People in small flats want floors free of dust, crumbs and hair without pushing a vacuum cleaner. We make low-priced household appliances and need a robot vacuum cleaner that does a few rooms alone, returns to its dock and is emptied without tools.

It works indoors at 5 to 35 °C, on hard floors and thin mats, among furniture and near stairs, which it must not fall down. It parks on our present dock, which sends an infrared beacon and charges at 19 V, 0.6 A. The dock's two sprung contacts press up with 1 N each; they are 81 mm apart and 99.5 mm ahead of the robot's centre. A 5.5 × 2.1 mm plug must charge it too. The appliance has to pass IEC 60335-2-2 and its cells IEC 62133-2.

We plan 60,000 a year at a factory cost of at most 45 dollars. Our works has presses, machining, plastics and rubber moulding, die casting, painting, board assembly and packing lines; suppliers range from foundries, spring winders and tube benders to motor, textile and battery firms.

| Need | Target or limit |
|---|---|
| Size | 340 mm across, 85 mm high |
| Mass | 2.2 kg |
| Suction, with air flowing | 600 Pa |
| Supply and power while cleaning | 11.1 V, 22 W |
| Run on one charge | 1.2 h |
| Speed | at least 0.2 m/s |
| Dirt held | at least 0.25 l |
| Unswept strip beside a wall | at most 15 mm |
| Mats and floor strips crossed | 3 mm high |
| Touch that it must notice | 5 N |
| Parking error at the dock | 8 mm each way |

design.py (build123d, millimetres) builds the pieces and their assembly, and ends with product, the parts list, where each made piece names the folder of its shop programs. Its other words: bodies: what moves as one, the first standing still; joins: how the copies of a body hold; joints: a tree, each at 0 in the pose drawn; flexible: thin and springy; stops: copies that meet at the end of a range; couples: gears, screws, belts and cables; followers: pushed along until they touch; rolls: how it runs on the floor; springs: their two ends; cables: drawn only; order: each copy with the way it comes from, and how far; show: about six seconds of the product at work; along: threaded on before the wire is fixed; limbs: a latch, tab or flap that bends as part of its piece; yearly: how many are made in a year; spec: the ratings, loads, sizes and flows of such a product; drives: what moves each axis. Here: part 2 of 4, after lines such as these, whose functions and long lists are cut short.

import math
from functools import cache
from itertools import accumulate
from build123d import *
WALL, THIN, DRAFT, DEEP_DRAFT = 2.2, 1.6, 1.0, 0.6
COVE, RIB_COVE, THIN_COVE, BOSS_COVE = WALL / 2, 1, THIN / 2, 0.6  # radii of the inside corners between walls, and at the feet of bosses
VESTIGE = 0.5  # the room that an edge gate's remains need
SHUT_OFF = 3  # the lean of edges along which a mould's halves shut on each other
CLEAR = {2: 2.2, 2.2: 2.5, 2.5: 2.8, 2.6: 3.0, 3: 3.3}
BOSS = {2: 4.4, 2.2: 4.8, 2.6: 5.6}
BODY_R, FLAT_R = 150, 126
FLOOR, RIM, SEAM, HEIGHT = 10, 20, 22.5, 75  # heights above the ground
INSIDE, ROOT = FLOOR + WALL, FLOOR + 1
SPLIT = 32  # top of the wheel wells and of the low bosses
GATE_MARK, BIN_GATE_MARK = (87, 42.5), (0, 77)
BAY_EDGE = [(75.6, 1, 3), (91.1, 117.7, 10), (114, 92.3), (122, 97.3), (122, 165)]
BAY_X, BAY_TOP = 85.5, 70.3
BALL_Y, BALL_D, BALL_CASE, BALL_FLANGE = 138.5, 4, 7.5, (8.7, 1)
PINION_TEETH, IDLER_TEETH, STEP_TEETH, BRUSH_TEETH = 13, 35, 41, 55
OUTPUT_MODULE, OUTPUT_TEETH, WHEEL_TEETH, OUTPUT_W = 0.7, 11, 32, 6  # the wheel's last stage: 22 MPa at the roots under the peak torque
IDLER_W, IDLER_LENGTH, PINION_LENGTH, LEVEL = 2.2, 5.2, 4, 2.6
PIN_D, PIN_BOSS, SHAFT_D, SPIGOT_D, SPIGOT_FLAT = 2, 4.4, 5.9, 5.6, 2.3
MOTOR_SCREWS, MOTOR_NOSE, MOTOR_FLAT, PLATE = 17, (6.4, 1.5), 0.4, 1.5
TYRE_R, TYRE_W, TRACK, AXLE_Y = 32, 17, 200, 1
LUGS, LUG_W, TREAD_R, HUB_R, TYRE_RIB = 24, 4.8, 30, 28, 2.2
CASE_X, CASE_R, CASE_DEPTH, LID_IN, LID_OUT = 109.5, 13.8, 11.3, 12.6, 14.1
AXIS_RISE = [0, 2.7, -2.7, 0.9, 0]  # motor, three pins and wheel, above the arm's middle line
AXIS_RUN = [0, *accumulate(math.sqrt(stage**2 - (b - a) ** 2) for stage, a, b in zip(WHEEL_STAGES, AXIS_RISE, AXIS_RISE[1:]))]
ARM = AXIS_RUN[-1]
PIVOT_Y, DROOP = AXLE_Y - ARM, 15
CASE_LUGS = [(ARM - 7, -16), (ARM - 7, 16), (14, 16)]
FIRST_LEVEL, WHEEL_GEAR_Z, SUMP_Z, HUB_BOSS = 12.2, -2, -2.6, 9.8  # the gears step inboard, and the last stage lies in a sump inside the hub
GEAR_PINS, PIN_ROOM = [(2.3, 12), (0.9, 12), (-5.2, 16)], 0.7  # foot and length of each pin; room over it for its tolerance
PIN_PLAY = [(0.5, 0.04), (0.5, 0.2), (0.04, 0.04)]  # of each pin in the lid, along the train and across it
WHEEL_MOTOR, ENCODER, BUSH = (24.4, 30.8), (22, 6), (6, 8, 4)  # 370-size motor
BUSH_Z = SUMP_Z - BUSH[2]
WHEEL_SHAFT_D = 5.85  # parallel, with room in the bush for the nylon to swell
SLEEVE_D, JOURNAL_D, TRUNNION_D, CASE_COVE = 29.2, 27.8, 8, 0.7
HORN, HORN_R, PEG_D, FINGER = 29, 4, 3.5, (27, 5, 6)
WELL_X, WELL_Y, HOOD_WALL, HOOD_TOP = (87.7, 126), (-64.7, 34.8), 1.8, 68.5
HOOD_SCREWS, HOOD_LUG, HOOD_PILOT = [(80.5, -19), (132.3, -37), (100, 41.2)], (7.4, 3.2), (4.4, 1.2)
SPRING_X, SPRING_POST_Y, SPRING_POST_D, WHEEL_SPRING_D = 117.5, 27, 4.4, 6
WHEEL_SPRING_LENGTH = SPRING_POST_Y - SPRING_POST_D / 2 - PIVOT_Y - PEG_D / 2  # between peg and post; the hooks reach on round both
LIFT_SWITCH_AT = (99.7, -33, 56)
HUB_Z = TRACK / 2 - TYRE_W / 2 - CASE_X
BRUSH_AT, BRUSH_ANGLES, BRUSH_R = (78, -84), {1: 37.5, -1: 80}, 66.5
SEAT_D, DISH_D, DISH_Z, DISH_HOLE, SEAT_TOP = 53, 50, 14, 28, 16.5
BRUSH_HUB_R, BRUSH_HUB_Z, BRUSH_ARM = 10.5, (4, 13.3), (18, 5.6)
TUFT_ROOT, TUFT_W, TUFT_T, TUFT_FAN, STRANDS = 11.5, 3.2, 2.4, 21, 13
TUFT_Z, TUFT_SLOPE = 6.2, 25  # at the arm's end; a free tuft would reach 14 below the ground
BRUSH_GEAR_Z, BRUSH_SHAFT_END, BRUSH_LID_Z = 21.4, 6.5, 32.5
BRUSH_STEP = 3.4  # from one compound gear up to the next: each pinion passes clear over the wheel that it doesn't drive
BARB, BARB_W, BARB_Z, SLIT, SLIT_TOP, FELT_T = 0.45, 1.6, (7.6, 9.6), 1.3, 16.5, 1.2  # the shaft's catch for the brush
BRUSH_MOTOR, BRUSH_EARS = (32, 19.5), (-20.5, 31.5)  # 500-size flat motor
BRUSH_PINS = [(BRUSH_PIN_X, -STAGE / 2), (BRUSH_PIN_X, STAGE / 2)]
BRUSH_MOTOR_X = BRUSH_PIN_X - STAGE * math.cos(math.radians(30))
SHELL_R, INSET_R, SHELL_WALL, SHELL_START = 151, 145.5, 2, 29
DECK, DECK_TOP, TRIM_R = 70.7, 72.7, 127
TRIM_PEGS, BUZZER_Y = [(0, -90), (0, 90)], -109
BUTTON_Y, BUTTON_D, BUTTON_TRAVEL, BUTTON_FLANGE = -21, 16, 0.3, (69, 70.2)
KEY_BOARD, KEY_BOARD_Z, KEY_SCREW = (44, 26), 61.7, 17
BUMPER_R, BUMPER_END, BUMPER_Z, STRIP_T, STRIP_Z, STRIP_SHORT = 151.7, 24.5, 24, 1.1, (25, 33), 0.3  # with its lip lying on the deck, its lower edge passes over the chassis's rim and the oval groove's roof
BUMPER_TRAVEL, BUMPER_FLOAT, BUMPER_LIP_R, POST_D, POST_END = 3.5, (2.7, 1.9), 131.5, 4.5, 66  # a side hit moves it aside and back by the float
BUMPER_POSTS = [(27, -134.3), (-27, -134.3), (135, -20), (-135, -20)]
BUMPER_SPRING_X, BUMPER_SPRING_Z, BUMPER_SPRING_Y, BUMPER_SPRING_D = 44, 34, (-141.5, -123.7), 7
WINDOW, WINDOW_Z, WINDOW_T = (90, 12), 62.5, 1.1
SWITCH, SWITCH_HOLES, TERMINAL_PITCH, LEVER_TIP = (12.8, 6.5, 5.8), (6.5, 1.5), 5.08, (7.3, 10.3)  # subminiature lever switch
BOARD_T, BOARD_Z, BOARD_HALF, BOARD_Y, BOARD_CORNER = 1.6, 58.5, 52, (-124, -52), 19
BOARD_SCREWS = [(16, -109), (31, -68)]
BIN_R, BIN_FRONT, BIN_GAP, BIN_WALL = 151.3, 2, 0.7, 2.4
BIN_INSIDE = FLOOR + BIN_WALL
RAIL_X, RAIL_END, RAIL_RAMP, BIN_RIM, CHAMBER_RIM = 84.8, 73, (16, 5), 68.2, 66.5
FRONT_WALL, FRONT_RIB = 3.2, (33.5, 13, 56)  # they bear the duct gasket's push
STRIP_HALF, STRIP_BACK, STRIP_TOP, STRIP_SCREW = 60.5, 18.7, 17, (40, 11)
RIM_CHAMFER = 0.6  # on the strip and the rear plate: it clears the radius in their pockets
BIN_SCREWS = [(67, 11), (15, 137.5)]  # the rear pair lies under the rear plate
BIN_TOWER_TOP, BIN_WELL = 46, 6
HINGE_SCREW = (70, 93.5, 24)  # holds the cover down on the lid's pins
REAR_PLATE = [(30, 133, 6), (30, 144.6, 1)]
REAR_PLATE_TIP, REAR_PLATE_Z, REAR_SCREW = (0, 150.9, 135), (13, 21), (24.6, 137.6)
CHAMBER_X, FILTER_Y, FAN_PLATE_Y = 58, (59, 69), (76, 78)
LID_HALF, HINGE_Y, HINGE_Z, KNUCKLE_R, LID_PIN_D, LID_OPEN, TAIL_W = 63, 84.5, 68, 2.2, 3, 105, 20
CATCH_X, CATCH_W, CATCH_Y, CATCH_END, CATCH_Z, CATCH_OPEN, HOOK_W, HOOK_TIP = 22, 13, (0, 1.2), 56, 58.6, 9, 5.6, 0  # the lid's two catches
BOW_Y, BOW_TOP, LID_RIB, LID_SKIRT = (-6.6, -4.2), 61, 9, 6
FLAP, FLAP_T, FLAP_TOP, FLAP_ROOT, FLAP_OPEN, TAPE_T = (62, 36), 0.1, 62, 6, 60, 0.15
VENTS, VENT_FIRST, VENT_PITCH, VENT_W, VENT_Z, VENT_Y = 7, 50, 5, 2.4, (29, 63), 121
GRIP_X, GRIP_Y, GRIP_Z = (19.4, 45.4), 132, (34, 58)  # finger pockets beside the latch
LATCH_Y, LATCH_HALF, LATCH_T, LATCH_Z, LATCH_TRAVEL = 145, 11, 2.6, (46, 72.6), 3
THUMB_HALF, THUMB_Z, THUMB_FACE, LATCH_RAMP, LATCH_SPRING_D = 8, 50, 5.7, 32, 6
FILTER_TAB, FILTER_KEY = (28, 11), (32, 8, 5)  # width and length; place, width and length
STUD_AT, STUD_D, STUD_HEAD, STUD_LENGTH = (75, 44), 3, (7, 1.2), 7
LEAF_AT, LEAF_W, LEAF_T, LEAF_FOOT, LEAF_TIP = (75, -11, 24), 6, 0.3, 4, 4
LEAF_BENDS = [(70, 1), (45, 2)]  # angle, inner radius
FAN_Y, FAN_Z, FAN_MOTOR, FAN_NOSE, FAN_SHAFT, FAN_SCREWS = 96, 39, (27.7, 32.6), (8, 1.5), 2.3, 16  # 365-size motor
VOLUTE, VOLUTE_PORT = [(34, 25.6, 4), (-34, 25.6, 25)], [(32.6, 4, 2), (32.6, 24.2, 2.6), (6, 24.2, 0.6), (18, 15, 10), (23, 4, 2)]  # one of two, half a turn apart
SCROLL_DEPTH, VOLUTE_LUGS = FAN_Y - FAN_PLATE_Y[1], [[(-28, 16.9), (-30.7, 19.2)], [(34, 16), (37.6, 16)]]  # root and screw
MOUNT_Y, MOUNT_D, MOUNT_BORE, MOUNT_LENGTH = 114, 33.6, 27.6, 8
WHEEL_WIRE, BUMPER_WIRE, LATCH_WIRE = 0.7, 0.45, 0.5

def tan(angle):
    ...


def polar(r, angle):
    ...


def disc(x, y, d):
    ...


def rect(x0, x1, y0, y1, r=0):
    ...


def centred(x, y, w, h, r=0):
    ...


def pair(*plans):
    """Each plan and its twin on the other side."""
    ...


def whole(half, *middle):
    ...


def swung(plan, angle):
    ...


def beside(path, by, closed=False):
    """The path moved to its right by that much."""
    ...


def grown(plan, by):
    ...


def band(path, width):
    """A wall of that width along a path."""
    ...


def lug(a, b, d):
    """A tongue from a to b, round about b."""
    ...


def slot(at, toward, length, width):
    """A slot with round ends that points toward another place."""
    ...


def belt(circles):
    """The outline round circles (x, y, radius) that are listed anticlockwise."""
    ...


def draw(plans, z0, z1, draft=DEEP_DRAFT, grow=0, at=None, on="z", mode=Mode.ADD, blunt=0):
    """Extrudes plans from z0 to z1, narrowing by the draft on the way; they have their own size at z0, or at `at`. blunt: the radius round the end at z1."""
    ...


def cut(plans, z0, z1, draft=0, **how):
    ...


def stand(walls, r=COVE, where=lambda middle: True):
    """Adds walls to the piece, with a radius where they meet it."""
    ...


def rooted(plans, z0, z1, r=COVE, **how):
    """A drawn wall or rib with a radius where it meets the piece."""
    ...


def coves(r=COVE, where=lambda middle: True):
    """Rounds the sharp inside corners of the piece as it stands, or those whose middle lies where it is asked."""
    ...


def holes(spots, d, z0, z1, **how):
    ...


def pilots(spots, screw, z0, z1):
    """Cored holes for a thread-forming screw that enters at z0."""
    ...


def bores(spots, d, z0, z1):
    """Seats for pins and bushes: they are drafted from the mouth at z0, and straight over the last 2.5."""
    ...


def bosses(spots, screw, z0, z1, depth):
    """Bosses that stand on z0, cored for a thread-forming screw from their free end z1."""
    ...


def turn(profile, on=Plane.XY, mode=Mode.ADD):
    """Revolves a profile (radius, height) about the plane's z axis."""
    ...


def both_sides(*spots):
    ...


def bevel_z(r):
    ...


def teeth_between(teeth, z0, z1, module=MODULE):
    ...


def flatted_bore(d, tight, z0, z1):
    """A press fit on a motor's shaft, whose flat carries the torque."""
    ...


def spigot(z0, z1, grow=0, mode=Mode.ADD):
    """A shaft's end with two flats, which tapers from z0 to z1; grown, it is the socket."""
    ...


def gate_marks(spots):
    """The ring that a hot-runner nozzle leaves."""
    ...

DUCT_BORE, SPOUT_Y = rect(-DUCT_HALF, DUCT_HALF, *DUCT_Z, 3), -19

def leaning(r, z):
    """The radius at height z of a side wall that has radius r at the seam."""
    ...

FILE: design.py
def make_trim_plate():
    with BuildPart() as trim:
        turn([(0, DECK_TOP), (TRIM_R, DECK_TOP), (TRIM_R, HEIGHT, 0.8), (0, HEIGHT)])
        draw([disc(x, y, 3) for x, y in TRIM_PEGS], DECK_TOP, DECK + 0.2, 2)
        turn([(0, DECK), (BUTTON_D / 2 + 0.2, DECK), (BUTTON_D / 2 + 0.2, HEIGHT - 0.8), (BUTTON_D / 2 + 1.2, HEIGHT), (0, HEIGHT)], Plane((0, BUTTON_Y, 0)), Mode.SUBTRACT)
        holes([(0, BUZZER_Y), *((x, BUZZER_Y + y) for x, y in (polar(3.8, 60 * k) for k in range(6)))], 2.2, DECK, HEIGHT)
    return trim.part


KEY_TOP, KEY_STEM = KEY_BOARD_Z + BOARD_T + 5, 3.5  # a 6 x 6 x 5 tact switch (PTS645) with its round plunger


def make_button():
    """It sits on the key's stem, with its flange clear of the deck."""
    r, (low, high) = BUTTON_D / 2, BUTTON_FLANGE
    with BuildPart() as button:
        turn([(0, HEIGHT - 1.5), (1.2, HEIGHT - 1.5), (1.3, KEY_TOP - 1), (3, KEY_TOP - 1), (3.1, HEIGHT - 1.5), (r - 1.5, HEIGHT - 1.5), (r - 1.4, low), (r + 1.4, low), (r + 1.4, high), (r, high), (r - 0.1, HEIGHT, 0.6), (0, HEIGHT)])
        bore = KEY_STEM / 2 - 0.01
        turn([(0, KEY_TOP - 1), (bore + 0.3, KEY_TOP - 1), (bore, KEY_TOP - 0.7), (bore, KEY_TOP), (0, KEY_TOP)], mode=Mode.SUBTRACT)
    return button.part


def make_button_board():
    with BuildPart() as board:
        draw(centred(0, 0, *KEY_BOARD, 2), 0, BOARD_T, 0)
        holes(both_sides((KEY_SCREW, 0)), CLEAR[2.2], 0, BOARD_T)
    return board.part


MAIN_BOARD = whole([(BOARD_HALF - BOARD_CORNER, BOARD_Y[0]), (BOARD_HALF, BOARD_Y[0] + BOARD_CORNER), (BOARD_HALF, BOARD_Y[1])])


def make_main_board():
    with BuildPart() as board:
        draw(MAIN_BOARD, 0, BOARD_T, 0)
        holes(both_sides(*BOARD_SCREWS), CLEAR[2.2], 0, BOARD_T)
    return board.part


# Bumper
def bumper_ring(r0, r1, z0, z1, mode=Mode.ADD):
    """A ring that leans with the bumper, between two distances from its outer face."""
    turn([(leaning(BUMPER_R + r0, z0), z0), (leaning(BUMPER_R + r1, z0), z0), (leaning(BUMPER_R + r1, z1), z1), (leaning(BUMPER_R + r0, z1), z1)], mode=mode)


def bumper_ends(short=0):
    """Cuts off all that lies behind the bumper's ends, which lean forward."""
    cut(rect(-170, 170, BUMPER_END - short, 170), BUMPER_Z - 1, HEIGHT + 1, -SHUT_OFF, at=STRIP_Z[0])


def window_form(gap, out):
    with BuildPart(mode=Mode.PRIVATE) as form:
        draw(centred(0, WINDOW_Z, *WINDOW, 4), -BUMPER_R - out - 1, -130, 0, gap, on="y")
        bumper_ring(-WINDOW_T, out, RIM, HEIGHT, Mode.INTERSECT)
    return form.part


WINDOW_HOLE = centred(0, WINDOW_Z, WINDOW[0] - 8, WINDOW[1] - 4, 2)
SPRING_PADS = pair(disc(BUMPER_SPRING_X, BUMPER_SPRING_Z, BUMPER_SPRING_D))


def make_bumper():
    inner = BUMPER_R - SHELL_WALL
    with BuildPart() as bumper:
        lead_in = [(leaning(inner, BUMPER_Z + 3), BUMPER_Z + 3), (leaning(inner, BUMPER_Z) + 0.8, BUMPER_Z)]  # it rides over the switches' levers
        turn([*lead_in, (leaning(BUMPER_R, BUMPER_Z), BUMPER_Z), (leaning(BUMPER_R, HEIGHT), HEIGHT, 5), (BUMPER_LIP_R + 0.1, HEIGHT), (BUMPER_LIP_R, HEIGHT - 2), (leaning(inner, HEIGHT - 2), HEIGHT - 2, 3)])
        bumper_ends()
        # Posts, spring seats and the window's rebate
        draw([disc(x, y, POST_D) for x, y in BUMPER_POSTS], HEIGHT - 1.5, POST_END, at=DECK_TOP)
        pilots(BUMPER_POSTS, 2.2, POST_END, HEIGHT - 2)
        draw(SPRING_PADS, BUMPER_SPRING_Y[0] - 2.6, BUMPER_SPRING_Y[0], 0, on="y")
        draw(SPRING_PADS, BUMPER_SPRING_Y[0], BUMPER_SPRING_Y[0] + 1.8, 5, -1.3, on="y")
        add(window_form(VESTIGE, 1), mode=Mode.SUBTRACT)
        cut(WINDOW_HOLE, -160, -141, on="y")
    return bumper.part


def make_bumper_strip():
    with BuildPart() as strip:
        bumper_ring(0, STRIP_T, *STRIP_Z)
        bumper_ends(STRIP_SHORT)
    return strip.part


def make_bumper_window():
    with BuildPart() as window:
        draw(WINDOW_HOLE, -160, -141, 0, -0.15, on="y")
        bumper_ring(-SHELL_WALL, 0, RIM, HEIGHT, Mode.INTERSECT)
        add(window_form(0, 0))
    return window.part


def coil(d, wire, length):
    with BuildPart() as spring:
        turn(rect(d / 2 - wire, d / 2, 0, length))
    return spring.part


def make_bumper_spring():
    return coil(BUMPER_SPRING_D, BUMPER_WIRE, BUMPER_SPRING_Y[1] - BUMPER_SPRING_Y[0])


# Gears
def make_pinion():
    with BuildPart() as pinion:
        teeth_between(PINION_TEETH, 0, PINION_LENGTH)
        flatted_bore(PIN_D, 0.05, 0, PINION_LENGTH)
    return pinion.part


@cache
def compound_gear():
    with BuildPart() as gear:
        teeth_between(IDLER_TEETH, 0, IDLER_W)
        teeth_between(PINION_TEETH, IDLER_W, IDLER_LENGTH)
        holes([(0, 0)], PIN_D + 0.12, 0, IDLER_LENGTH)
    return gear.part


def make_acetal_gear():
    return compound_gear()


def make_nylon_gear():
    return compound_gear()


STEP_LENGTH = FIRST_LEVEL - 2 * LEVEL - WHEEL_GEAR_Z + 0.2
STUB_D, STUB_SHOULDER, STUB_END, SHAFT_CORE, GEAR_WEB = 5, (6.4, LID_IN - 1.2), LID_IN + 1.3, (2.4, -3.5), 2.4
STUB_FLOOR = STUB_END + 0.7  # the shoulder takes the thrust, so the gate's vestige on the stub's end clears the lid


def make_step_gear():
    """The third compound gear: its pinion has the last stage's coarse teeth."""
    with BuildPart() as gear:
        teeth_between(STEP_TEETH, 0, LEVEL)
        teeth_between(OUTPUT_TEETH, LEVEL, STEP_LENGTH, OUTPUT_MODULE)
        holes([(0, 0)], PIN_D + 0.12, 0, STEP_LENGTH)
    return gear.part


def make_wheel_gear():
    """The last gear and the wheel's shaft in one; two flats drive the hub."""
    end, web, top = HUB_Z + 2, WHEEL_GEAR_Z + GEAR_WEB, WHEEL_GEAR_Z + OUTPUT_W
    with BuildPart() as gear:
        teeth_between(WHEEL_TEETH, WHEEL_GEAR_Z, top, OUTPUT_MODULE)
        turn([(0, top), (0, web), (8.2, web, 0.8), (8.3, top)], mode=Mode.SUBTRACT)
        draw(disc(0, 0, STUB_SHOULDER[0]), web, STUB_SHOULDER[1], at=STUB_SHOULDER[1])
        draw(disc(0, 0, STUB_D), STUB_SHOULDER[1], STUB_END, at=LID_IN)
        draw(disc(0, 0, WHEEL_SHAFT_D), WHEEL_GEAR_Z, HUB_Z + HUB_BOSS, 0)
        draw(disc(0, 0, BUSH[1] - 0.6), WHEEL_GEAR_Z, SUMP_Z + 0.15)  # shuts the bush in
        spigot(HUB_Z + HUB_BOSS, end)
        chamfer(gear.edges().group_by(Axis.Z)[-1], 0.3)
        cut(disc(0, 0, SHAFT_CORE[0]), STUB_END, SHAFT_CORE[1], DEEP_DRAFT)
        pilots([(0, 0)], 2.6, end, end + 10.5)
    return gear.part


BRUSH_GEAR_TOP, BRUSH_CORE = BRUSH_GEAR_Z + 2.3, (2.4, SLIT_TOP + 1.5)
BRUSH_SPIGOT = [(-SPIGOT_FLAT, -1.55), (-1.85, -2), (1.9, -2), (3.4, 0, 2.4), (1.9, 2), (-1.85, 2), (-SPIGOT_FLAT, 1.55)]


def make_brush_gear():
    """Two flats drive the brush; a slit frees a finger whose barb holds it on, and lets go at a pull of about 15 N."""
    (z0, z1), root, tip = BARB_Z, 0.1 - SPIGOT_FLAT, -SPIGOT_FLAT - BARB + 0.04
    with BuildPart() as gear:
        teeth_between(BRUSH_TEETH, BRUSH_GEAR_Z, BRUSH_GEAR_TOP)
        draw(disc(0, 0, SHAFT_D), BRUSH_GEAR_Z, BRUSH_HUB_Z[1])
        draw(BRUSH_SPIGOT, BRUSH_HUB_Z[1], BRUSH_SHAFT_END)
        draw([(root, z0), (root, z1), (tip, z1 + (tip - root) * tan(30)), (tip, z1 - 0.7)], -BARB_W / 2, BARB_W / 2, 0, on="y")
        cut(rect(-SLIT, 0, -4, 4), BRUSH_SHAFT_END, SLIT_TOP, DEEP_DRAFT, at=BRUSH_HUB_Z[1])
        cut(disc(0, 0, BRUSH_CORE[0]), BRUSH_GEAR_TOP, BRUSH_CORE[1], DEEP_DRAFT)
    return gear.part


# Wheel modules: x runs from the motor to the wheel, y up, z outboard
CASE = rect(-CASE_R, ARM + CASE_R, -CASE_R, CASE_R, CASE_R)
WHEEL_AXES = list(zip(AXIS_RUN, AXIS_RISE))
CASE_PINS = WHEEL_AXES[1:-1]
GEAR_SPANS = [(FIRST_LEVEL - k * LEVEL - length, FIRST_LEVEL - k * LEVEL) for k, length in enumerate((IDLER_LENGTH, IDLER_LENGTH, STEP_LENGTH))]
SUMP = belt([(ARM, 0, CASE_R - 1.8), (*CASE_PINS[2], 5.4)])
WHEEL_MOTOR_SCREWS = [(0, MOTOR_SCREWS / 2), (0, -MOTOR_SCREWS / 2)]
HORN_PLAN = lug((0, CASE_R - 1.2), (0, HORN), 2 * HORN_R)
LUG_PLANS = [lug((x, math.copysign(CASE_R - 1, y)), (x, y), 5) for x, y in CASE_LUGS]


def gearcase(side):
    shoulder, end = WELL_X[0] + 0.4 - CASE_X, WELL_X[0] - WALL - 0.3 - CASE_X
    with BuildPart() as case:
        draw([CASE, *LUG_PLANS], 0, CASE_DEPTH)
        coves(CASE_COVE)
        cut(CASE, CASE_DEPTH, PLATE, DEEP_DRAFT, grow=-1.7, at=PLATE, blunt=CASE_COVE)
        draw(SUMP, 0, SUMP_Z - PLATE, grow=PLATE)
        cut(SUMP, PLATE + 1, SUMP_Z, DEEP_DRAFT, at=PLATE, blunt=CASE_COVE)
        # Horn with the spring's peg and the finger that trips the lift switch
        draw(HORN_PLAN, 0, 2.5, 0)
        turn([(0, 2), (2.6, 2), (2.5, 4.8), (PEG_D / 2, 4.8), (PEG_D / 2 - 0.1, CASE_DEPTH + 2), (0, CASE_DEPTH + 2)], Plane((0, HORN, 0)))
        draw(disc(0, FINGER[0], FINGER[1] - 0.6), 0, -FINGER[2], DRAFT)
        # The motor's sleeve is the inboard journal
        turn([(11, 0.5), (CASE_R - 1, 0.5), (CASE_R - 1, 0), (SLEEVE_D / 2, 0), (SLEEVE_D / 2 - 0.25, shoulder), (JOURNAL_D / 2, shoulder), (JOURNAL_D / 2, end), (12.6, end), (12.3, 0, CASE_COVE), (11, 0)])
        holes([(0, 0)], MOTOR_NOSE[0] + 0.1, 0, PLATE)
        holes(WHEEL_MOTOR_SCREWS, CLEAR[3], 0, PLATE)
        # Gear seats, bush housing and the lip that reaches into the hub
        draw(disc(*CASE_PINS[2], PIN_BOSS), SUMP_Z - PLATE, GEAR_PINS[2][0] - 1)
        for (x, y), (low, _), (foot, _) in zip(CASE_PINS, GEAR_SPANS, GEAR_PINS):
            draw(disc(x, y, PIN_BOSS), PLATE if low > PLATE else SUMP_Z, low - 0.1)
            r, mouth = PIN_D / 2 - 0.02, low - 0.1
            turn([(0, foot), (r, foot), (r, mouth - 0.3), (r + 0.2, mouth), (0, mouth)], Plane((x, y, 0)), Mode.SUBTRACT)
        nose, lip = BUSH_Z - 1.2, BUSH_Z - 2.9
        turn([(3.2, SUMP_Z), (6.6, SUMP_Z), (6.5, lip), (5.3, lip), (5.2, nose), (3.2, nose)], Plane((ARM, 0, 0)))
        bores([(ARM, 0)], BUSH[1] - 0.08, 0, BUSH_Z)
        pilots(CASE_LUGS, 2.2, CASE_DEPTH, PLATE)
        if side < 0:
            mirror(about=Plane.XZ, mode=Mode.REPLACE)
    return case.part


def gearcase_lid(side):
    shoulder, end = WELL_X[1] - 0.3 - CASE_X, WELL_X[1] + WALL + 0.3 - CASE_X
    with BuildPart() as lid:
        draw(CASE, CASE_DEPTH, LID_OUT, DRAFT, -0.1)
        draw([HORN_PLAN, *LUG_PLANS], CASE_DEPTH, CASE_DEPTH + 2, 0)
        cut(CASE, CASE_DEPTH, LID_IN, grow=-1.6)
        turn([(0, LID_IN), (5.3, LID_IN), (5.2, shoulder), (TRUNNION_D / 2, shoulder), (TRUNNION_D / 2, end - 0.4), (TRUNNION_D / 2 - 0.4, end), (0, end)])
        cut(disc(0, 0, 5), LID_IN, end - 1.5, DRAFT)
        draw(disc(ARM, 0, STUB_D + 2.8), LID_OUT, STUB_FLOOR + 1.1, DRAFT)
        draw(disc(ARM, 0, STUB_D + 2.8), LID_IN, STUB_SHOULDER[1] + 0.2, DRAFT)
        holes([(ARM, 0)], STUB_D + 0.15, STUB_SHOULDER[1], STUB_FLOOR)
        # The last pin's round seat places the lid and the first pin's slot clocks it; the middle slot only backs its pin
        for (x, y), (_, high), (foot, length), (along, across) in zip(CASE_PINS, GEAR_SPANS, GEAR_PINS, PIN_PLAY):
            floor = foot + length + PIN_ROOM
            draw(disc(x, y, PIN_BOSS), LID_IN, high + 0.15)
            if floor + 0.9 > LID_OUT:
                draw(disc(x, y, PIN_BOSS), LID_OUT, floor + 0.9, DRAFT)
            seat = disc(x, y, PIN_D + along) if along == across else slot((x, y), CASE_PINS[-1], PIN_D + along, PIN_D + across)
            cut(seat, 0, floor - 2.5, DRAFT, at=floor - 2.5)
            cut(seat, floor - 2.5, floor)
            cut(seat, high, high + 0.55, 45, at=high + 0.45)  # lead-in
        holes(CASE_LUGS, CLEAR[2.2], 0, LID_OUT)
        holes([(0, HORN)], PEG_D + 0.4, 0, LID_OUT)
        if side < 0:
            mirror(about=Plane.XZ, mode=Mode.REPLACE)
    return lid.part


def make_left_gearcase():
    return gearcase(1)


def make_right_gearcase():
    return gearcase(-1)


def make_left_gearcase_lid():
    return gearcase_lid(1)


def make_right_gearcase_lid():
    return gearcase_lid(-1)


def make_wheel_hub():
    with BuildPart() as hub:
        draw(disc(0, 0, 2 * HUB_R), 0, TYRE_W, DRAFT)
        cut(disc(0, 0, 2 * HUB_R - 4.2), TYRE_W, 2, DRAFT, at=2, blunt=COVE)
        rooted(disc(0, 0, 9.6), 1, HUB_BOSS, at=2)
        rooted([swung(rect(4, HUB_R - 1, -0.7, 0.7), 60 * k + 30) for k in range(6)], 1, 8, BOSS_COVE, at=2)  # spokes
        spigot(HUB_BOSS, 2, 0.04, Mode.SUBTRACT)
        holes([(0, 0)], CLEAR[2.6], 0, 2)
    return hub.part


def make_tyre():
    """Two staggered rows of lugs beside a middle rib."""
    mid, rib = TYRE_W / 2, TYRE_RIB / 2
    with BuildPart() as tyre:
        turn([(HUB_R, 0), (TREAD_R - 0.15, 0), (TREAD_R, mid - rib), (TYRE_R - 0.5, mid - rib), (TYRE_R - 0.5, mid + rib), (TREAD_R, mid + rib), (TREAD_R - 0.15, TYRE_W), (HUB_R - TYRE_W * tan(DRAFT), TYRE_W)])
        block = [(TREAD_R - 1, -LUG_W / 2 - 0.2), (TYRE_R - 0.05, -LUG_W / 2), (TYRE_R - 0.05, LUG_W / 2), (TREAD_R - 1, LUG_W / 2 + 0.2)]
        for row, end in enumerate((0.3, TYRE_W - 0.3)):
            draw([swung(block, 360 * (k + row / 2) / LUGS) for k in range(LUGS)], mid + math.copysign(rib, end - mid), end, DRAFT)
    return tyre.part


HOOD = [(WELL_X[0], WELL_Y[0], 2), (WELL_X[1], WELL_Y[0], 4), (WELL_X[1], WELL_Y[1], 2), (WELL_X[0], WELL_Y[1], 2)]
LIFT_SCREWS = [(LIFT_SWITCH_AT[0] + way * SWITCH_HOLES[0] / 2, LIFT_SWITCH_AT[1] - SWITCH_HOLES[1]) for way in (1, -1)]
SPRING_Z = SPLIT + HORN
SHELF_Z, SHELF_Y, SPRING_POST_TOP = SPRING_Z - 4.2, -20, SPRING_Z + 3.2
SPRING_WINDOW = rect(SPRING_X - 4.9, SPRING_X + 4.9, PIVOT_Y - 6, WELL_Y[1] + 0.1, 2)


def hood_notches(mode):
    """Upper halves of the two bearings, and a slot for the lift switch's lead."""
    x0, x1 = WELL_X
    draw(disc(PIVOT_Y, SPLIT, JOURNAL_D + 0.3), x0 - 4, x0 + 1, 0, on="x", mode=mode)
    draw(disc(PIVOT_Y, SPLIT, TRUNNION_D + 0.3), x1 - 1, x1 + 4, 0, on="x", mode=mode)
    draw(rect(x0 - 4, x0 + 2, LIFT_SWITCH_AT[1] + 1.3, LIFT_SWITCH_AT[1] + 5.6), SPLIT - 1, SPRING_Z, SHUT_OFF, at=SPRING_Z, mode=mode)


def wheel_cover(side):
    """It is screwed down over the module first; the spring is then hooked on from above, through the window."""
    ceiling, (x0, x1), y1 = HOOD_TOP - 2, WELL_X, WELL_Y[1]
    stop = PIVOT_Y + HORN * math.sin(math.radians(DROOP)) + HORN_R
    with BuildPart() as cover:
        draw(HOOD, SPLIT, HOOD_TOP, grow=HOOD_WALL)
        roots = [(x0, HOOD_SCREWS[0][1]), (x1, HOOD_SCREWS[1][1]), (HOOD_SCREWS[2][0], y1)]
        draw([lug(root, spot, HOOD_LUG[0]) for root, spot in zip(roots, HOOD_SCREWS)], SPLIT, SPLIT + HOOD_LUG[1])
        cut(HOOD, SPLIT, ceiling, DEEP_DRAFT)
        coves()
        hood_notches(Mode.SUBTRACT)
        # One rib stops the horn when the wheel hangs; the other carries the robot on the gearcase
        rooted(rect(CASE_X + 0.6, CASE_X + 2.4, stop, y1 + 0.3), ceiling + 0.5, SPRING_Z - 5, THIN_COVE, at=SPRING_Z - 1)
        draw(rect(CASE_X + 0.6, CASE_X + 2.4, AXLE_Y - 2.5, AXLE_Y + 9), ceiling + 0.5, SPLIT + CASE_R, at=SPRING_Z - 1)
        bosses(LIFT_SCREWS, 2, ceiling + 0.5, LIFT_SWITCH_AT[2] + SWITCH[2], 5.4)
        # The spring lies in a trough under the window
        draw(rect(CASE_X + 1.5, 2 * SPRING_X - CASE_X - 1.5, SHELF_Y, y1 + 0.3), ceiling + 0.5, SHELF_Z - 2)
        cut(SPRING_WINDOW, HOOD_TOP, SHELF_Z, SHUT_OFF, blunt=THIN_COVE)
        draw(disc(SPRING_X, SPRING_POST_Y, SPRING_POST_D), SHELF_Z, SPRING_POST_TOP, at=SPRING_Z - WHEEL_SPRING_D / 2)
        pilots([(SPRING_X, SPRING_POST_Y)], 2.2, SPRING_POST_TOP, SHELF_Z + 0.4)
        holes(HOOD_SCREWS, CLEAR[2.6], SPLIT, SPLIT + HOOD_LUG[1])
        holes(HOOD_SCREWS[::2], HOOD_PILOT[0] + 0.1, SPLIT, SPLIT + HOOD_PILOT[1] + 0.2)
        if side < 0:
            mirror(about=Plane.YZ, mode=Mode.REPLACE)
    return cover.part


def make_left_wheel_cover():
    return wheel_cover(1)


def make_right_wheel_cover():
    return wheel_cover(-1)


def make_wheel_spring():
    return coil(WHEEL_SPRING_D, WHEEL_WIRE, WHEEL_SPRING_LENGTH)


# Side brush drives: x runs from the brush toward the robot's middle
BRUSH_CASE = belt([(0, 0, 14.8), *[(x, y, 9.8) for x, y in BRUSH_PINS]])
BRUSH_EAR_PLANS = [lug((x - math.copysign(6.5, x), 0), (x, 0), 6.6) for x in BRUSH_EARS]
BRUSH_MOTOR_SCREWS = [(BRUSH_MOTOR_X, MOTOR_SCREWS / 2), (BRUSH_MOTOR_X, -MOTOR_SCREWS / 2)]
BRUSH_LEVELS = [BRUSH_GEAR_Z, BRUSH_GEAR_Z + BRUSH_STEP]  # lower ends of the two compound gears
BRUSH_PINION_Z = BRUSH_LEVELS[1] + 2.8


def make_brush_case():
    floor = SEAT_TOP + PLATE
    with BuildPart() as case:
        draw(BRUSH_CASE, BRUSH_LID_Z, SEAT_TOP, grow=THIN, at=floor)
        draw(BRUSH_EAR_PLANS, BRUSH_LID_Z - 2, BRUSH_LID_Z, 0)
        cut(BRUSH_CASE, BRUSH_LID_Z, floor, DEEP_DRAFT, at=floor)
        turn(rect(DISH_HOLE / 2 - 1.4, DISH_HOLE / 2 - 0.1, SEAT_TOP - 1.5, SEAT_TOP))  # pilot
        turn([(0, BRUSH_HUB_Z[1] + 1), (5, BRUSH_HUB_Z[1] + 1), (5, floor), (4.8, BRUSH_GEAR_Z - 0.2), (0, BRUSH_GEAR_Z - 0.2)])
        for (x, y), z in zip(BRUSH_PINS, BRUSH_LEVELS):
            draw(disc(x, y, PIN_BOSS), floor, z - 0.1)
        holes([(0, 0)], SHAFT_D + 0.15, BRUSH_GEAR_Z, BRUSH_HUB_Z[1], draft=DEEP_DRAFT)
        bores(BRUSH_PINS, PIN_D + 0.04, BRUSH_LID_Z, SEAT_TOP + 0.8)
        holes([(x, 0) for x in BRUSH_EARS], CLEAR[2.6], 0, BRUSH_LID_Z)
    return case.part


def make_brush_lid():
    top = BRUSH_LID_Z + PLATE
    with BuildPart() as lid:
        draw(BRUSH_CASE, BRUSH_LID_Z, top, 0, THIN + 0.15)
        draw(BRUSH_EAR_PLANS, BRUSH_LID_Z, top, 0)
        draw(BRUSH_CASE, BRUSH_LID_Z, BRUSH_LID_Z - 1, 0)  # pilot
        cut(BRUSH_CASE, BRUSH_LID_Z, BRUSH_LID_Z - 1, grow=-1.1)
        for (x, y), z in zip(BRUSH_PINS, BRUSH_LEVELS):
            draw(disc(x, y, PIN_BOSS), BRUSH_LID_Z, z + IDLER_LENGTH + 0.15)
        draw(disc(-5, 0, 3), BRUSH_LID_Z, BRUSH_GEAR_TOP + 0.2)  # holds the brush gear down
        holes(BRUSH_PINS, PIN_D + 0.06, 0, top)
        holes([(BRUSH_MOTOR_X, 0)], MOTOR_NOSE[0] + 0.1, 0, top)
        holes(BRUSH_MOTOR_SCREWS, CLEAR[2.5], 0, top)
        holes([(x, 0) for x in BRUSH_EARS], CLEAR[2.6], 0, top)
    return lid.part


FELT = [disc(0, 0, 12.5), disc(0, 0, 5.5)]


def make_felt_washer():
    with BuildPart() as washer:
        draw(FELT[0], 0, FELT_T, 0)
        cut(FELT[1], 0, FELT_T)
    return washer.part


ARM_PLAN, TUFT_SLOT = rect(BRUSH_HUB_R - 1, BRUSH_ARM[0], -BRUSH_ARM[1] / 2, BRUSH_ARM[1] / 2), rect(TUFT_ROOT, BRUSH_ARM[0] + 1, -TUFT_W / 2, TUFT_W / 2)
ARM_FLOOR, ARM_DEPTH = 1.3, 3.5
BARB_WINDOW = rect(-BARB_W / 2 - 0.4, BARB_W / 2 + 0.4, BARB_Z[0], BARB_Z[1] + 0.1)


def tuft_z(r):
    """The height of a channel's floor."""
    return TUFT_Z + (BRUSH_ARM[0] - r) * tan(TUFT_SLOPE)

def over_arms(plan, rise, mode, draft=DEEP_DRAFT):
    """Three times, what lies within the plan from the hub's top down to a slope that far over the channel's floor."""
    with BuildPart(mode=Mode.PRIVATE) as wedge:
        draw(plan, BRUSH_HUB_Z[1], 0, draft, at=TUFT_Z)
        draw([(0, tuft_z(0) + rise), (25, tuft_z(25) + rise), (25, 30), (0, 30)], -10, 10, 0, on="y", mode=Mode.INTERSECT)
    with PolarLocations(0, 3):
        add(wedge.part, mode=mode)


def make_brush_hub():
    """A dome with three arms that slope to the ground; each tuft's root is fused into a channel on the upper side."""
    (z0, z1), r = BRUSH_HUB_Z, BRUSH_HUB_R
    with BuildPart() as hub:
        over_arms(ARM_PLAN, -ARM_FLOOR, Mode.ADD, DRAFT)
        over_arms(grown(ARM_PLAN, 1), ARM_DEPTH, Mode.SUBTRACT)
        turn([(0, z0), (r - 0.3, z0, 4.5), (r, z1), (0, z1)])
        turn([(4.6, z1), (4.7, z0 + 2), (r - 2, z0 + 2, 2.5), (r - 1.8, z1)], mode=Mode.SUBTRACT)
        turn([(2, z0), (3.2, z0), (3.1, z0 + 0.3), (2.1, z0 + 0.3)], mode=Mode.SUBTRACT)
        over_arms(TUFT_SLOT, 0, Mode.SUBTRACT, SHUT_OFF)
        cut(BRUSH_SPIGOT, z1, BRUSH_SHAFT_END, DEEP_DRAFT, grow=0.05)
        cut(BARB_WINDOW, -r - 1, -2, DEEP_DRAFT, at=-2, on="x")
    return hub.part


def make_tuft():
    start, half, knee = BRUSH_ARM[0], TUFT_W / 2, BRUSH_ARM[0] + TUFT_Z / tan(TUFT_SLOPE)
    root, strands = tuft_z(TUFT_ROOT), []
    for k in range(STRANDS):
        across, tip = (k + 0.5) / STRANDS - 0.5, BRUSH_R - 0.6 * (k * 2 % 3)
        strands += [(tip, across * TUFT_FAN - 0.5), (tip, across * TUFT_FAN + 0.5), (start + 7, (across + 0.5 / STRANDS) * (TUFT_W + 2.5))]
    with BuildPart() as tuft:
        draw([(TUFT_ROOT, -half), (start, -half), *strands[:-1], (start, half), (TUFT_ROOT, half)], -1, BRUSH_HUB_Z[1], 0)
        draw([(TUFT_ROOT, root), (knee, 0, 60), (BRUSH_R + 1, 0), (BRUSH_R + 1, 0.6), (knee + 2.5, 1.2, 60), (TUFT_ROOT, root + TUFT_T)], -TUFT_FAN, TUFT_FAN, 0, on="y", mode=Mode.INTERSECT)
    return tuft.part


# Bin
BIN_EDGE = [(x, max(y, BIN_FRONT), r) for x, y, r in beside(BAY_EDGE[:3], -BIN_GAP)[:2]] + [(113.4, 94.1), (122, 99.4), (122, 165)]
BIN_SIDE = [(RAIL_X, BIN_FRONT), (RAIL_X, RAIL_END + 4.5), (BIN_EDGE[1][0] - 0.2, 119.5)]
STRIP = rect(-STRIP_HALF, STRIP_HALF, BIN_FRONT, STRIP_BACK, 0.8)
STRIP_RECESS = rect(-STRIP_HALF - 0.5, STRIP_HALF + 0.5, BIN_FRONT - 2, STRIP_BACK + 0.7, 1.3)
PLATE_PLAN = whole(REAR_PLATE, REAR_PLATE_TIP)
VENT_PLANS = pair(*[centred(VENT_FIRST + k * VENT_PITCH, sum(VENT_Z) / 2, VENT_W, VENT_Z[1] - VENT_Z[0], VENT_W / 2) for k in range(VENTS)])
FRONT_HOLES = [DUCT_BORE, *pair(disc(*STUD_AT, STUD_D - 0.05))]
GRIP_WINDOWS = pair(rect(GRIP_X[0] + 3, GRIP_X[1] - 3, *GRIP_Z, 6))
POCKET_TOP, CHAMBER_END, HOOK_TOP = REAR_PLATE_Z[1] + WALL, FAN_PLATE_Y[1] + 2.6, CHAMBER_RIM - 2.5
CATCH_WINDOWS = pair(rect(CATCH_X - HOOK_W / 2 - 0.9, CATCH_X + HOOK_W / 2 + 0.9, CATCH_Y[0] - 2, BIN_FRONT))
BOW_X = CATCH_X - CATCH_W / 2 + 0.2
BOW_WINDOW = rect(-BOW_X, BOW_X, BOW_Y[0] - 1.5, BIN_FRONT)


def bin_lean(z):
    """How far the bin's walls have drawn in at that height."""
    return tan(DEEP_DRAFT) * (z - BIN_INSIDE)


def bin_pockets(grow, z0, mode):
    draw(PLATE_PLAN, z0, REAR_PLATE_Z[1] + grow, DRAFT, 0.5 + grow * 0.8, REAR_PLATE_Z[0], mode=mode, blunt=0 if grow else THIN_COVE)
    draw([disc(x, y, BIN_WELL) for x, y in both_sides(*BIN_SCREWS)], z0, BIN_TOWER_TOP - WALL + grow, grow=grow * 0.7, at=RIM, mode=mode)


def rail_ramps(grow):
    """The wedges under the rails' noses, which lift a sagging bin onto the chassis's floor; grown by a wall, they are their roofs."""
    (length, rise), x, y = RAIL_RAMP, BIN_EDGE[0][0] + 0.2 - grow, BIN_FRONT + (1 if grow else -1)
    outer, end, z = RAIL_X + (-1 if grow else 1), BIN_FRONT + length, BIN_INSIDE + grow
    with BuildPart(mode=Mode.PRIVATE) as ramps:
        draw(pair([(x, y), (outer, y), (outer, end), (x + 2.3, end)]), BIN_INSIDE, z + 2 * rise, DRAFT if grow else SHUT_OFF)
        draw([(BIN_FRONT - length, 0), (end, 0), (end, z), (BIN_FRONT - length, z + 2 * rise)], -BODY_R, BODY_R, 0, on="x", mode=Mode.INTERSECT)
    return ramps.part


def make_bin_tub():
    rim_z, half, rear = bevel_z(BIN_R), BIN_WALL / 2, BIN_R - BIN_WALL
    outer = [(RAIL_X, BIN_FRONT, 3), BIN_SIDE[1], tuple(1.1 * end - 0.1 * bend for bend, end in zip(*BIN_SIDE[1:]))]
    (x, _, _), bend, end = beside(outer, -BIN_WALL)
    inner = [end, (*bend[:2], 20), (x, BIN_FRONT + FRONT_WALL, 2)]
    with BuildPart() as walls:  # front, sides and finger pockets
        draw(whole(outer + inner), ROOT, BIN_RIM, at=BIN_INSIDE)
        draw(pair(band([(GRIP_X[0], BIN_R), (GRIP_X[0], GRIP_Y, 3), (GRIP_X[1], GRIP_Y, 3), (GRIP_X[1], BIN_R)], WALL)), ROOT, BIN_RIM)
        draw(disc(0, 0, 2 * (BIN_R - half)), 0, HEIGHT, 0, mode=Mode.INTERSECT)
    x, y = LATCH_HALF + 1.1, LATCH_T / 2 + 1.1
    with BuildPart() as guide:  # of the latch, whose runners need square corners inside it
        draw(pair(band([(THUMB_HALF, LATCH_Y - y), (x, LATCH_Y - y), (x, rear + 0.6)], WALL)), ROOT, BIN_RIM, at=POCKET_TOP - 1)
    with BuildPart() as outline:
        draw(whole(BIN_EDGE), 0, HEIGHT, 0)
        draw(rect(-RAIL_X, RAIL_X, BIN_FRONT - 1, RAIL_END + 9), BIN_INSIDE, HEIGHT)
        cut(pair([*BIN_EDGE[2:4], (122, 85)]), SEAM - 1, HEIGHT, -SHUT_OFF)  # the rear wall's ends lean with the shell's opening
    with BuildPart() as tub:
        turn([(0, FLOOR), (BIN_R, FLOOR), (BIN_R, rim_z + 2), (BIN_R - bin_lean(BAY_TOP) + 0.1, BAY_TOP), (rear + bin_lean(BAY_TOP) - 0.1, BAY_TOP), (rear, rim_z + 1.6, BIN_WALL), (FLAT_R - 0.5, BIN_INSIDE, 6), (0, BIN_INSIDE)])
        stand(walls.part, half, lambda middle: BIN_FRONT + 2 < middle.Y and middle.Z < BIN_RIM - 1 and (abs(middle.X) < RAIL_X - 1 or middle.Y > bend[1] + 2))
        stand(guide.part, where=lambda middle: abs(middle.X) > x and middle.Z < BIN_RIM - 1)
        rooted(rect(-STRIP_HALF - WALL, STRIP_HALF + WALL, BIN_FRONT + 1, STRIP_BACK + WALL + 0.5, 2), ROOT, STRIP_TOP + WALL, draft=DRAFT)
        rooted(pair(rect(FRONT_RIB[0] - half, FRONT_RIB[0] + half, BIN_FRONT + 1, FRONT_RIB[1])), STRIP_TOP, FRONT_RIB[2], RIB_COVE)
        # Dirt chamber, with grooves for the filter and the fan's plate
        rooted(pair(rect(CHAMBER_X, CHAMBER_X + BIN_WALL, BIN_FRONT + 1, CHAMBER_END)), ROOT, CHAMBER_RIM, RIB_COVE)
        ribs = [FILTER_Y[0] - WALL / 2, FILTER_Y[1] + WALL / 2, FAN_PLATE_Y[1] + WALL / 2]
        rooted(pair(*[centred(CHAMBER_X - 1.5, y, 6, WALL) for y in ribs[:2]]), ROOT, CHAMBER_RIM, THIN_COVE)
        draw(pair(centred(CHAMBER_X - 1.5, ribs[2], 6, WALL)), ROOT, CHAMBER_RIM)
        rooted(centred(0, MOUNT_Y, 42, 2.8), ROOT, FAN_Z - 0.2)
        rooted(pair(rect(LID_HALF + 0.2, LID_HALF + 3.8, HINGE_Y - 3.6, HINGE_Y + 3.6)), ROOT, BIN_RIM)
        rooted(pair(disc(*HINGE_SCREW[:2], BOSS[2.6])), ROOT, HINGE_SCREW[2], BOSS_COVE, at=HINGE_SCREW[2])
        pilots(both_sides(HINGE_SCREW), 2.6, HINGE_SCREW[2], HINGE_SCREW[2] - 11)
        add(outline.part, mode=Mode.INTERSECT)
        # The side walls stand on rails that ride on the chassis's floor; all above the floor
        draw(pair([(BIN_EDGE[0][0] - 3, BIN_FRONT + 1), (RAIL_X - 1, BIN_FRONT + 1), (RAIL_X - 1, RAIL_END), (RAIL_X - 3.5, RAIL_END)]), BIN_INSIDE, BIN_INSIDE + WALL, 0)
        add(rail_ramps(WALL))
        add(rail_ramps(0), mode=Mode.SUBTRACT)
        bin_pockets(WALL, ROOT, Mode.ADD)
        coves(THIN_COVE, lambda middle: abs(middle.X) < 1 and middle.Y > FLAT_R)
        draw([centred(0, y, 2 * CHAMBER_X, 1.8) for y in ribs[:2]], ROOT, BIN_INSIDE + 4)
        # A gap lets the filter's key in, and a post stops its tab when it is upside down
        cut(centred(FILTER_KEY[0], ribs[0], FILTER_KEY[1] + 2, 3), BIN_INSIDE + 4, BIN_INSIDE, DRAFT)
        draw(centred(0, ribs[0], 10, 1.6), BIN_INSIDE + 4, BIN_INSIDE + 12)
        cut(rect(-LID_HALF - 0.4, LID_HALF + 0.4, 0, 10), CHAMBER_RIM, HEIGHT)
        # Hooks for the lid's catches
        for x in (CATCH_X, -CATCH_X):
            draw([(BIN_FRONT + 1, CATCH_Z + 0.05), (HOOK_TIP, CATCH_Z + 0.05), (HOOK_TIP, CATCH_Z + 0.8), (BIN_FRONT + 1, HOOK_TOP)], x - HOOK_W / 2, x + HOOK_W / 2, 0, on="x")
        # Seats in the saddles of the lid's pins and of the motor's rubber mount
        cut(rect(HINGE_Y - LID_PIN_D / 2 - 0.1, HINGE_Y + LID_PIN_D / 2 + 0.1, HINGE_Z - LID_PIN_D / 2 - 0.1, HEIGHT, LID_PIN_D / 2), -LID_HALF - 5, LID_HALF + 5, on="x")
        holes([(0, FAN_Z)], MOUNT_D - 0.7, MOUNT_Y - 3, MOUNT_Y + 3, on="y")
        # The peg of the latch's spring, and the rear plate's bosses
        draw(disc(0, LATCH_Y, LATCH_SPRING_D - 1.6), POCKET_TOP - 1, POCKET_TOP + 5, 3)
        draw(pair(disc(*REAR_SCREW, BOSS[2.2] + 0.3)), POCKET_TOP - 1, POCKET_TOP + 5)
        # The bevel, then all that opens downward or outward
        turn([(FLAT_R, FLOOR), (FLAT_R, 0), (BIN_R + 9, 0), (BIN_R + 9, rim_z), (BIN_R, rim_z)], mode=Mode.SUBTRACT)
        bin_pockets(0, FLOOR - 1, Mode.SUBTRACT)
        cut(STRIP_RECESS, FLOOR - 1, STRIP_TOP, SHUT_OFF, at=FLOOR, blunt=THIN_COVE)
        holes(both_sides(*BIN_SCREWS), CLEAR[2.6], BIN_TOWER_TOP - 3, BIN_TOWER_TOP)
        holes(both_sides(STRIP_SCREW), CLEAR[2.2], STRIP_TOP, RIM)
        pilots(both_sides(REAR_SCREW), 2.2, REAR_PLATE_Z[1], POCKET_TOP + 3.6)
        cut(centred(0, BIN_R, 2 * THUMB_HALF + 0.5, 7), HEIGHT, THUMB_Z - LATCH_TRAVEL, DEEP_DRAFT, at=THUMB_Z)
        cut(FRONT_HOLES, 0, BIN_FRONT + FRONT_WALL + 0.5, on="y")
        cut(VENT_PLANS, VENT_Y, 160, on="y")
        cut(GRIP_WINDOWS, GRIP_Y + 4, 160, on="y")
        gate_marks([BIN_GATE_MARK])
    return tub.part


def make_bin_strip():
    """A skid under the bin's front edge."""
    with BuildPart() as strip:
        draw(STRIP, STRIP_TOP, FLOOR, DRAFT)
        chamfer(faces().sort_by(Axis.Z)[-1].edges(), RIM_CHAMFER)
        cut([(x, y, THIN) for x, y, _ in grown(STRIP, -THIN)], STRIP_TOP, FLOOR + 2, DRAFT, blunt=THIN_COVE)
        bosses(both_sides(STRIP_SCREW), 2.2, FLOOR + 1, STRIP_TOP, 5.4)
    return strip.part


def make_rear_plate():
    z0, z1 = REAR_PLATE_Z
    with BuildPart() as plate:
        draw(PLATE_PLAN, z1, z0, DRAFT)
        chamfer(faces().sort_by(Axis.Z)[-1].edges(), RIM_CHAMFER)
        cut([(x, y, max(r, COVE)) for x, y, r in grown(PLATE_PLAN, -THIN)], z1, z0 + 2, DRAFT, blunt=THIN_COVE)
        draw(pair(disc(*REAR_SCREW, 8.4)), z0 + 1, z1, DRAFT)
        draw(disc(0, BALL_Y, BALL_CASE + 3), z0 + 1, z1 - BALL_FLANGE[1], DRAFT)
        cut(pair(disc(*REAR_SCREW, 5.5)), z0, z1 - 2, DRAFT)
        holes(both_sides(REAR_SCREW), CLEAR[2.2], z0, z1)
        bores([(0, BALL_Y)], BALL_CASE + 0.1, z1, z0)
        holes([(0, BALL_Y)], BALL_FLANGE[0] + 0.2, z1 - BALL_FLANGE[1], z1)
    return plate.part


def tail_end():
    """Two tails behind the hinge swing down and meet the ends of the chamber's walls when the lid is open."""
    c, s = polar(1, LID_OPEN)
    return HINGE_Y + (HINGE_Y - CHAMBER_END + tan(DEEP_DRAFT) * (HINGE_Z - ROOT)) / (s * tan(DEEP_DRAFT) - c)


def make_bin_cover():
    stop = HINGE_Y + KNUCKLE_R + 1
    side = beside(BIN_SIDE, -0.5)
    x0, x1, end = LID_HALF - TAIL_W - 0.4, LID_HALF + 0.4, tail_end() + 2
    notch = [(x0, HINGE_Y), (x1, HINGE_Y), (x1, end, 2), (x0, end, 2)]
    with BuildPart() as cover:
        draw(whole([(LID_HALF + 0.4, stop), (LID_HALF + 0.4, BIN_FRONT + 0.5), (side[0][0], BIN_FRONT + 0.5, 2.5), *side[1:], (side[2][0], 160)]), BIN_RIM, BAY_TOP, 0)
        draw(disc(0, 0, 2 * (BIN_R - BIN_WALL + 0.3)), BIN_RIM, BAY_TOP, 0, mode=Mode.INTERSECT)
        draw(rect(-THUMB_HALF, THUMB_HALF, LATCH_Y, BIN_R - 0.7), BIN_RIM, BAY_TOP, 0)
        bosses(both_sides(*BIN_SCREWS), 2.6, BIN_RIM, BIN_TOWER_TOP, 21)
        x, y, z = HINGE_SCREW
        rooted(pair(disc(x, y, BIN_WELL + 2.6)), BIN_RIM + 1, z, at=z)
        rooted(pair(rect(x - THIN / 2, x + THIN / 2, y, y + 28)), BIN_RIM + 1, BIN_RIM - 7, THIN_COVE, at=BIN_RIM)  # they stiffen the cover beside the tails' notches
        cut(pair(disc(x, y, BIN_WELL)), BAY_TOP, z + 2, DEEP_DRAFT, at=z)
        holes(both_sides(HINGE_SCREW), CLEAR[2.6], z, z + 2)
        rooted(centred(0, MOUNT_Y, 42, 2.2), BIN_RIM + 1, FAN_Z + 0.2, at=BIN_RIM)
        holes([(0, FAN_Z)], MOUNT_D - 0.7, MOUNT_Y - 3, MOUNT_Y + 3, on="y")
        holes([(HINGE_Y, HINGE_Z)], LID_PIN_D + 0.2, -LID_HALF - 4.5, LID_HALF + 4.5, on="x")
        cut([centred(0, LATCH_Y, THUMB_HALF + 2.4, LATCH_T + 0.4), centred(0, LATCH_Y - 2, 3.6, 3), *pair(notch)], BIN_RIM, BAY_TOP)
    return cover.part


def make_bin_lid():
    """Two loops snap over the tub's hooks and keep the gasket squeezed; a bow joins them, and one finger pulls it forward with about 15 N to free both."""
    (front, back), ends = BOW_Y, CATCH_X + CATCH_W / 2
    bow = [(BOW_X - 0.6, CATCH_Y[1] - 0.2), (BOW_X - 0.6, CATCH_Y[0]), (BOW_X - 2.5, front, 2)]
    tail = [(HINGE_Y, HINGE_Z - KNUCKLE_R), (HINGE_Y + 4, HINGE_Z - KNUCKLE_R), (tail_end(), HINGE_Z), (tail_end(), HINGE_Z + KNUCKLE_R), (HINGE_Y, HINGE_Z + KNUCKLE_R)]
    with BuildPart() as lid:
        draw([(BIN_FRONT, HINGE_Z), (HINGE_Y - KNUCKLE_R, HINGE_Z), (HINGE_Y - KNUCKLE_R, HINGE_Z - KNUCKLE_R, KNUCKLE_R), (HINGE_Y + KNUCKLE_R, HINGE_Z - KNUCKLE_R, KNUCKLE_R), (HINGE_Y + KNUCKLE_R, HINGE_Z + KNUCKLE_R, KNUCKLE_R), (BIN_FRONT, HINGE_Z + KNUCKLE_R)], -LID_HALF, LID_HALF, 0, on="x")
        for side in (1, -1):
            draw(tail, side * (LID_HALF - TAIL_W), side * LID_HALF, 0, on="x")
        draw(pair(rect(CATCH_X - CATCH_W / 2, CATCH_X + CATCH_W / 2, CATCH_Y[0], BIN_FRONT + 1)), HINGE_Z, HINGE_Z + KNUCKLE_R, 0)
        draw(rect(-ends, ends, *CATCH_Y), HINGE_Z, CATCH_END)
        cut(BOW_WINDOW, HEIGHT, CATCH_Z, SHUT_OFF, at=HINGE_Z)
        draw(whole(bow[::-1]), CATCH_Z, CATCH_END, 0)
        cut(whole([(BOW_X - 4.6, back, 1.5), (BOW_X - 2.7, BIN_FRONT)]), CATCH_END, CATCH_Z)
        draw(rect(5 - BOW_X, BOW_X - 5, front + 0.1, back - 0.1, 1), CATCH_Z, BOW_TOP, 2)
        # A rib and two skirts keep it flat on the gasket
        draw(rect(5.5 - CHAMBER_X, CHAMBER_X - 5.5, BIN_FRONT + 6, BIN_FRONT + 6 + THIN), HINGE_Z, HINGE_Z - LID_RIB)
        draw(pair(rect(LID_HALF - 1.8, LID_HALF - 0.1, BIN_FRONT + 5, HINGE_Y - 1)), HINGE_Z, HINGE_Z - LID_SKIRT)
        cut([(CATCH_Y[1] - 0.7, CATCH_END), (CATCH_Y[1], CATCH_END), (CATCH_Y[1], CATCH_END + 1.4)], -LID_HALF, LID_HALF, on="x")  # lead-in
        cut(CATCH_WINDOWS, HEIGHT, CATCH_Z, SHUT_OFF, at=HINGE_Z)
        draw(disc(HINGE_Y, HINGE_Z, LID_PIN_D), -LID_HALF - 4, LID_HALF + 4, 0, on="x")
        cut([centred(0, 10 + 3 * k, 30, 1.4, 0.7) for k in range(3)], HINGE_Z + KNUCKLE_R - 0.5, HEIGHT)  # finger grip
    return lid.part


LID_GASKET = [rect(2.1 - LID_HALF, LID_HALF - 2.1, BIN_FRONT + 0.2, FAN_PLATE_Y[1] + 2, 1), *(rect(3 - CHAMBER_X, CHAMBER_X - 3, *span, 2) for span in ((BIN_FRONT + 5.5, FILTER_Y[0]), (FILTER_Y[1], FAN_PLATE_Y[0] - 2)))]
LID_GASKET_T = 2.3
FLAP_PLAN, FLAP_TAPE = (rect(-FLAP[0] / 2, FLAP[0] / 2, -length, 0, 2) for length in (FLAP[1], FLAP_ROOT - 0.5))


def make_lid_gasket():
    with BuildPart() as gasket:
        draw(LID_GASKET[0], 0, LID_GASKET_T, 0)
        cut(LID_GASKET[1:], 0, LID_GASKET_T)
    return gasket.part


def make_check_flap():
    """A film that hangs over the bin's mouth from a taped strip along its top."""
    with BuildPart() as flap:
        draw(FLAP_PLAN, 0, FLAP_T, 0)
    return flap.part


def make_flap_tape():
    with BuildPart() as tape:
        draw(FLAP_TAPE, 0, TAPE_T, 0)
    return tape.part


def make_bin_latch():
    """The thumb presses its ledge down; its nose rides under the shell when the bin is pushed home."""
    (z0, z1), t, hook, nose = LATCH_Z, LATCH_T / 2, THUMB_HALF / 2 + 1, LATCH_T / 2 + 1.9
    ramp = lambda y: (y, z1 - (t - 0.6 - y) * tan(LATCH_RAMP))
    with BuildPart() as latch:
        draw(whole([(1.5, z0 - 4), (2, z0), (LATCH_HALF, z0), (LATCH_HALF, BIN_RIM), (hook, BIN_RIM), (hook, z1)]), -t, t, 0, on="y")
        draw([(-t, BIN_RIM - 1), (-nose, BIN_RIM + 1), (-nose, z1), (-t, z1)], -1.5, 1.5, 0, on="x")
        cut([ramp(-nose), ramp(t - 0.6), (-nose, z1)], -hook, hook, on="x")  # lead-in
        draw(pair(rect(THUMB_HALF + 1, LATCH_HALF, z0, BIN_RIM)), t, BIN_R - BIN_WALL - 0.3 - LATCH_Y, DRAFT, on="y")  # runners
        draw(rect(-THUMB_HALF, THUMB_HALF, THUMB_Z, THUMB_Z + WALL, 0.5), t, THUMB_FACE, on="y")
    return latch.part


def make_latch_spring():
    return coil(LATCH_SPRING_D, LATCH_WIRE, LATCH_Z[0] - POCKET_TOP)


def make_contact_stud():
    (d, h), r = STUD_HEAD, STUD_D / 2
    with BuildPart() as stud:
        turn([(0, -h), (d / 2, -h, 0.4), (d / 2, 0), (r, 0), (r, STUD_LENGTH - 0.3), (r - 0.3, STUD_LENGTH), (0, STUD_LENGTH)])
    return stud.part


LEAF_HOLES = [disc(0, 0, 2.4), disc(0, -LEAF_FOOT, 1.2)]  # for the screw and the wire


def leaf_leg():
    """The length between the leaf's bends that brings its knee onto the stud's head."""
    (a, r1), (_, r2) = LEAF_BENDS
    s, c, face = math.sin(math.radians(a)), math.cos(math.radians(a)), BIN_FRONT + bin_lean(STUD_AT[1]) - STUD_HEAD[1]
    return (face - LEAF_AT[1] - LEAF_FOOT - (r1 - r2) * s - r2 - LEAF_T) / c


def make_leaf_contact():
    (a1, r1), (a2, r2), t = *LEAF_BENDS, LEAF_T
    lead1, lead2 = (r1 + t / 2) * tan(a1 / 2), (r2 + t / 2) * tan(a2 / 2)
    heel = Vector(LEAF_FOOT + lead1, t / 2)
    knee = heel + Vector(*polar(lead1 + leaf_leg() + lead2, a1))
    tip = knee + Vector(*polar(lead2 + LEAF_TIP, a1 + a2))
    with BuildPart() as leaf:
        draw(band([(-LEAF_FOOT - 2, t / 2), (heel.X, heel.Y, r1 + t / 2), (knee.X, knee.Y, r2 + t / 2), (tip.X, tip.Y)], t), -LEAF_W / 2, LEAF_W / 2, 0, on="x")
        cut(LEAF_HOLES, 0, t)
    return leaf.part


# Filter and fan: x across, y up from the fan's axis, z forward
BULKHEAD = whole([(CHAMBER_X - 0.2, BIN_INSIDE - FAN_Z, COVE + 0.2), (CHAMBER_X - 0.2, CHAMBER_RIM - FAN_Z, 0.5)])
FILTER_DEPTH, FILTER_RIM = FILTER_Y[1] - FILTER_Y[0] - 0.3, 2.2
SEAL_T, SEAL_W, SQUEEZE = 3, 4, 0.95
FILTER_SEAL = whole([(CHAMBER_X + SQUEEZE, BIN_INSIDE - SQUEEZE - FAN_Z, 2), (CHAMBER_X + SQUEEZE + bin_lean(CHAMBER_RIM), CHAMBER_RIM - FAN_Z, 1)])
FILTER_PLAN = [(x, y, 1) for x, y, _ in grown(FILTER_SEAL, -SEAL_T)]
FILTER_X, FILTER_Z = FILTER_PLAN[0][0] - FILTER_RIM, (FILTER_PLAN[0][1] + FILTER_RIM, FILTER_PLAN[1][1] - FILTER_RIM)
FAN_MOTOR_SCREWS = both_sides((FAN_SCREWS / 2, 0))
SCROLL, SCROLL_EARS = VOLUTE + swung(VOLUTE, 180), [swung(ear, angle) for angle in (0, 180) for ear in VOLUTE_LUGS]
SCROLL_LUGS = [screw for _, screw in SCROLL_EARS]
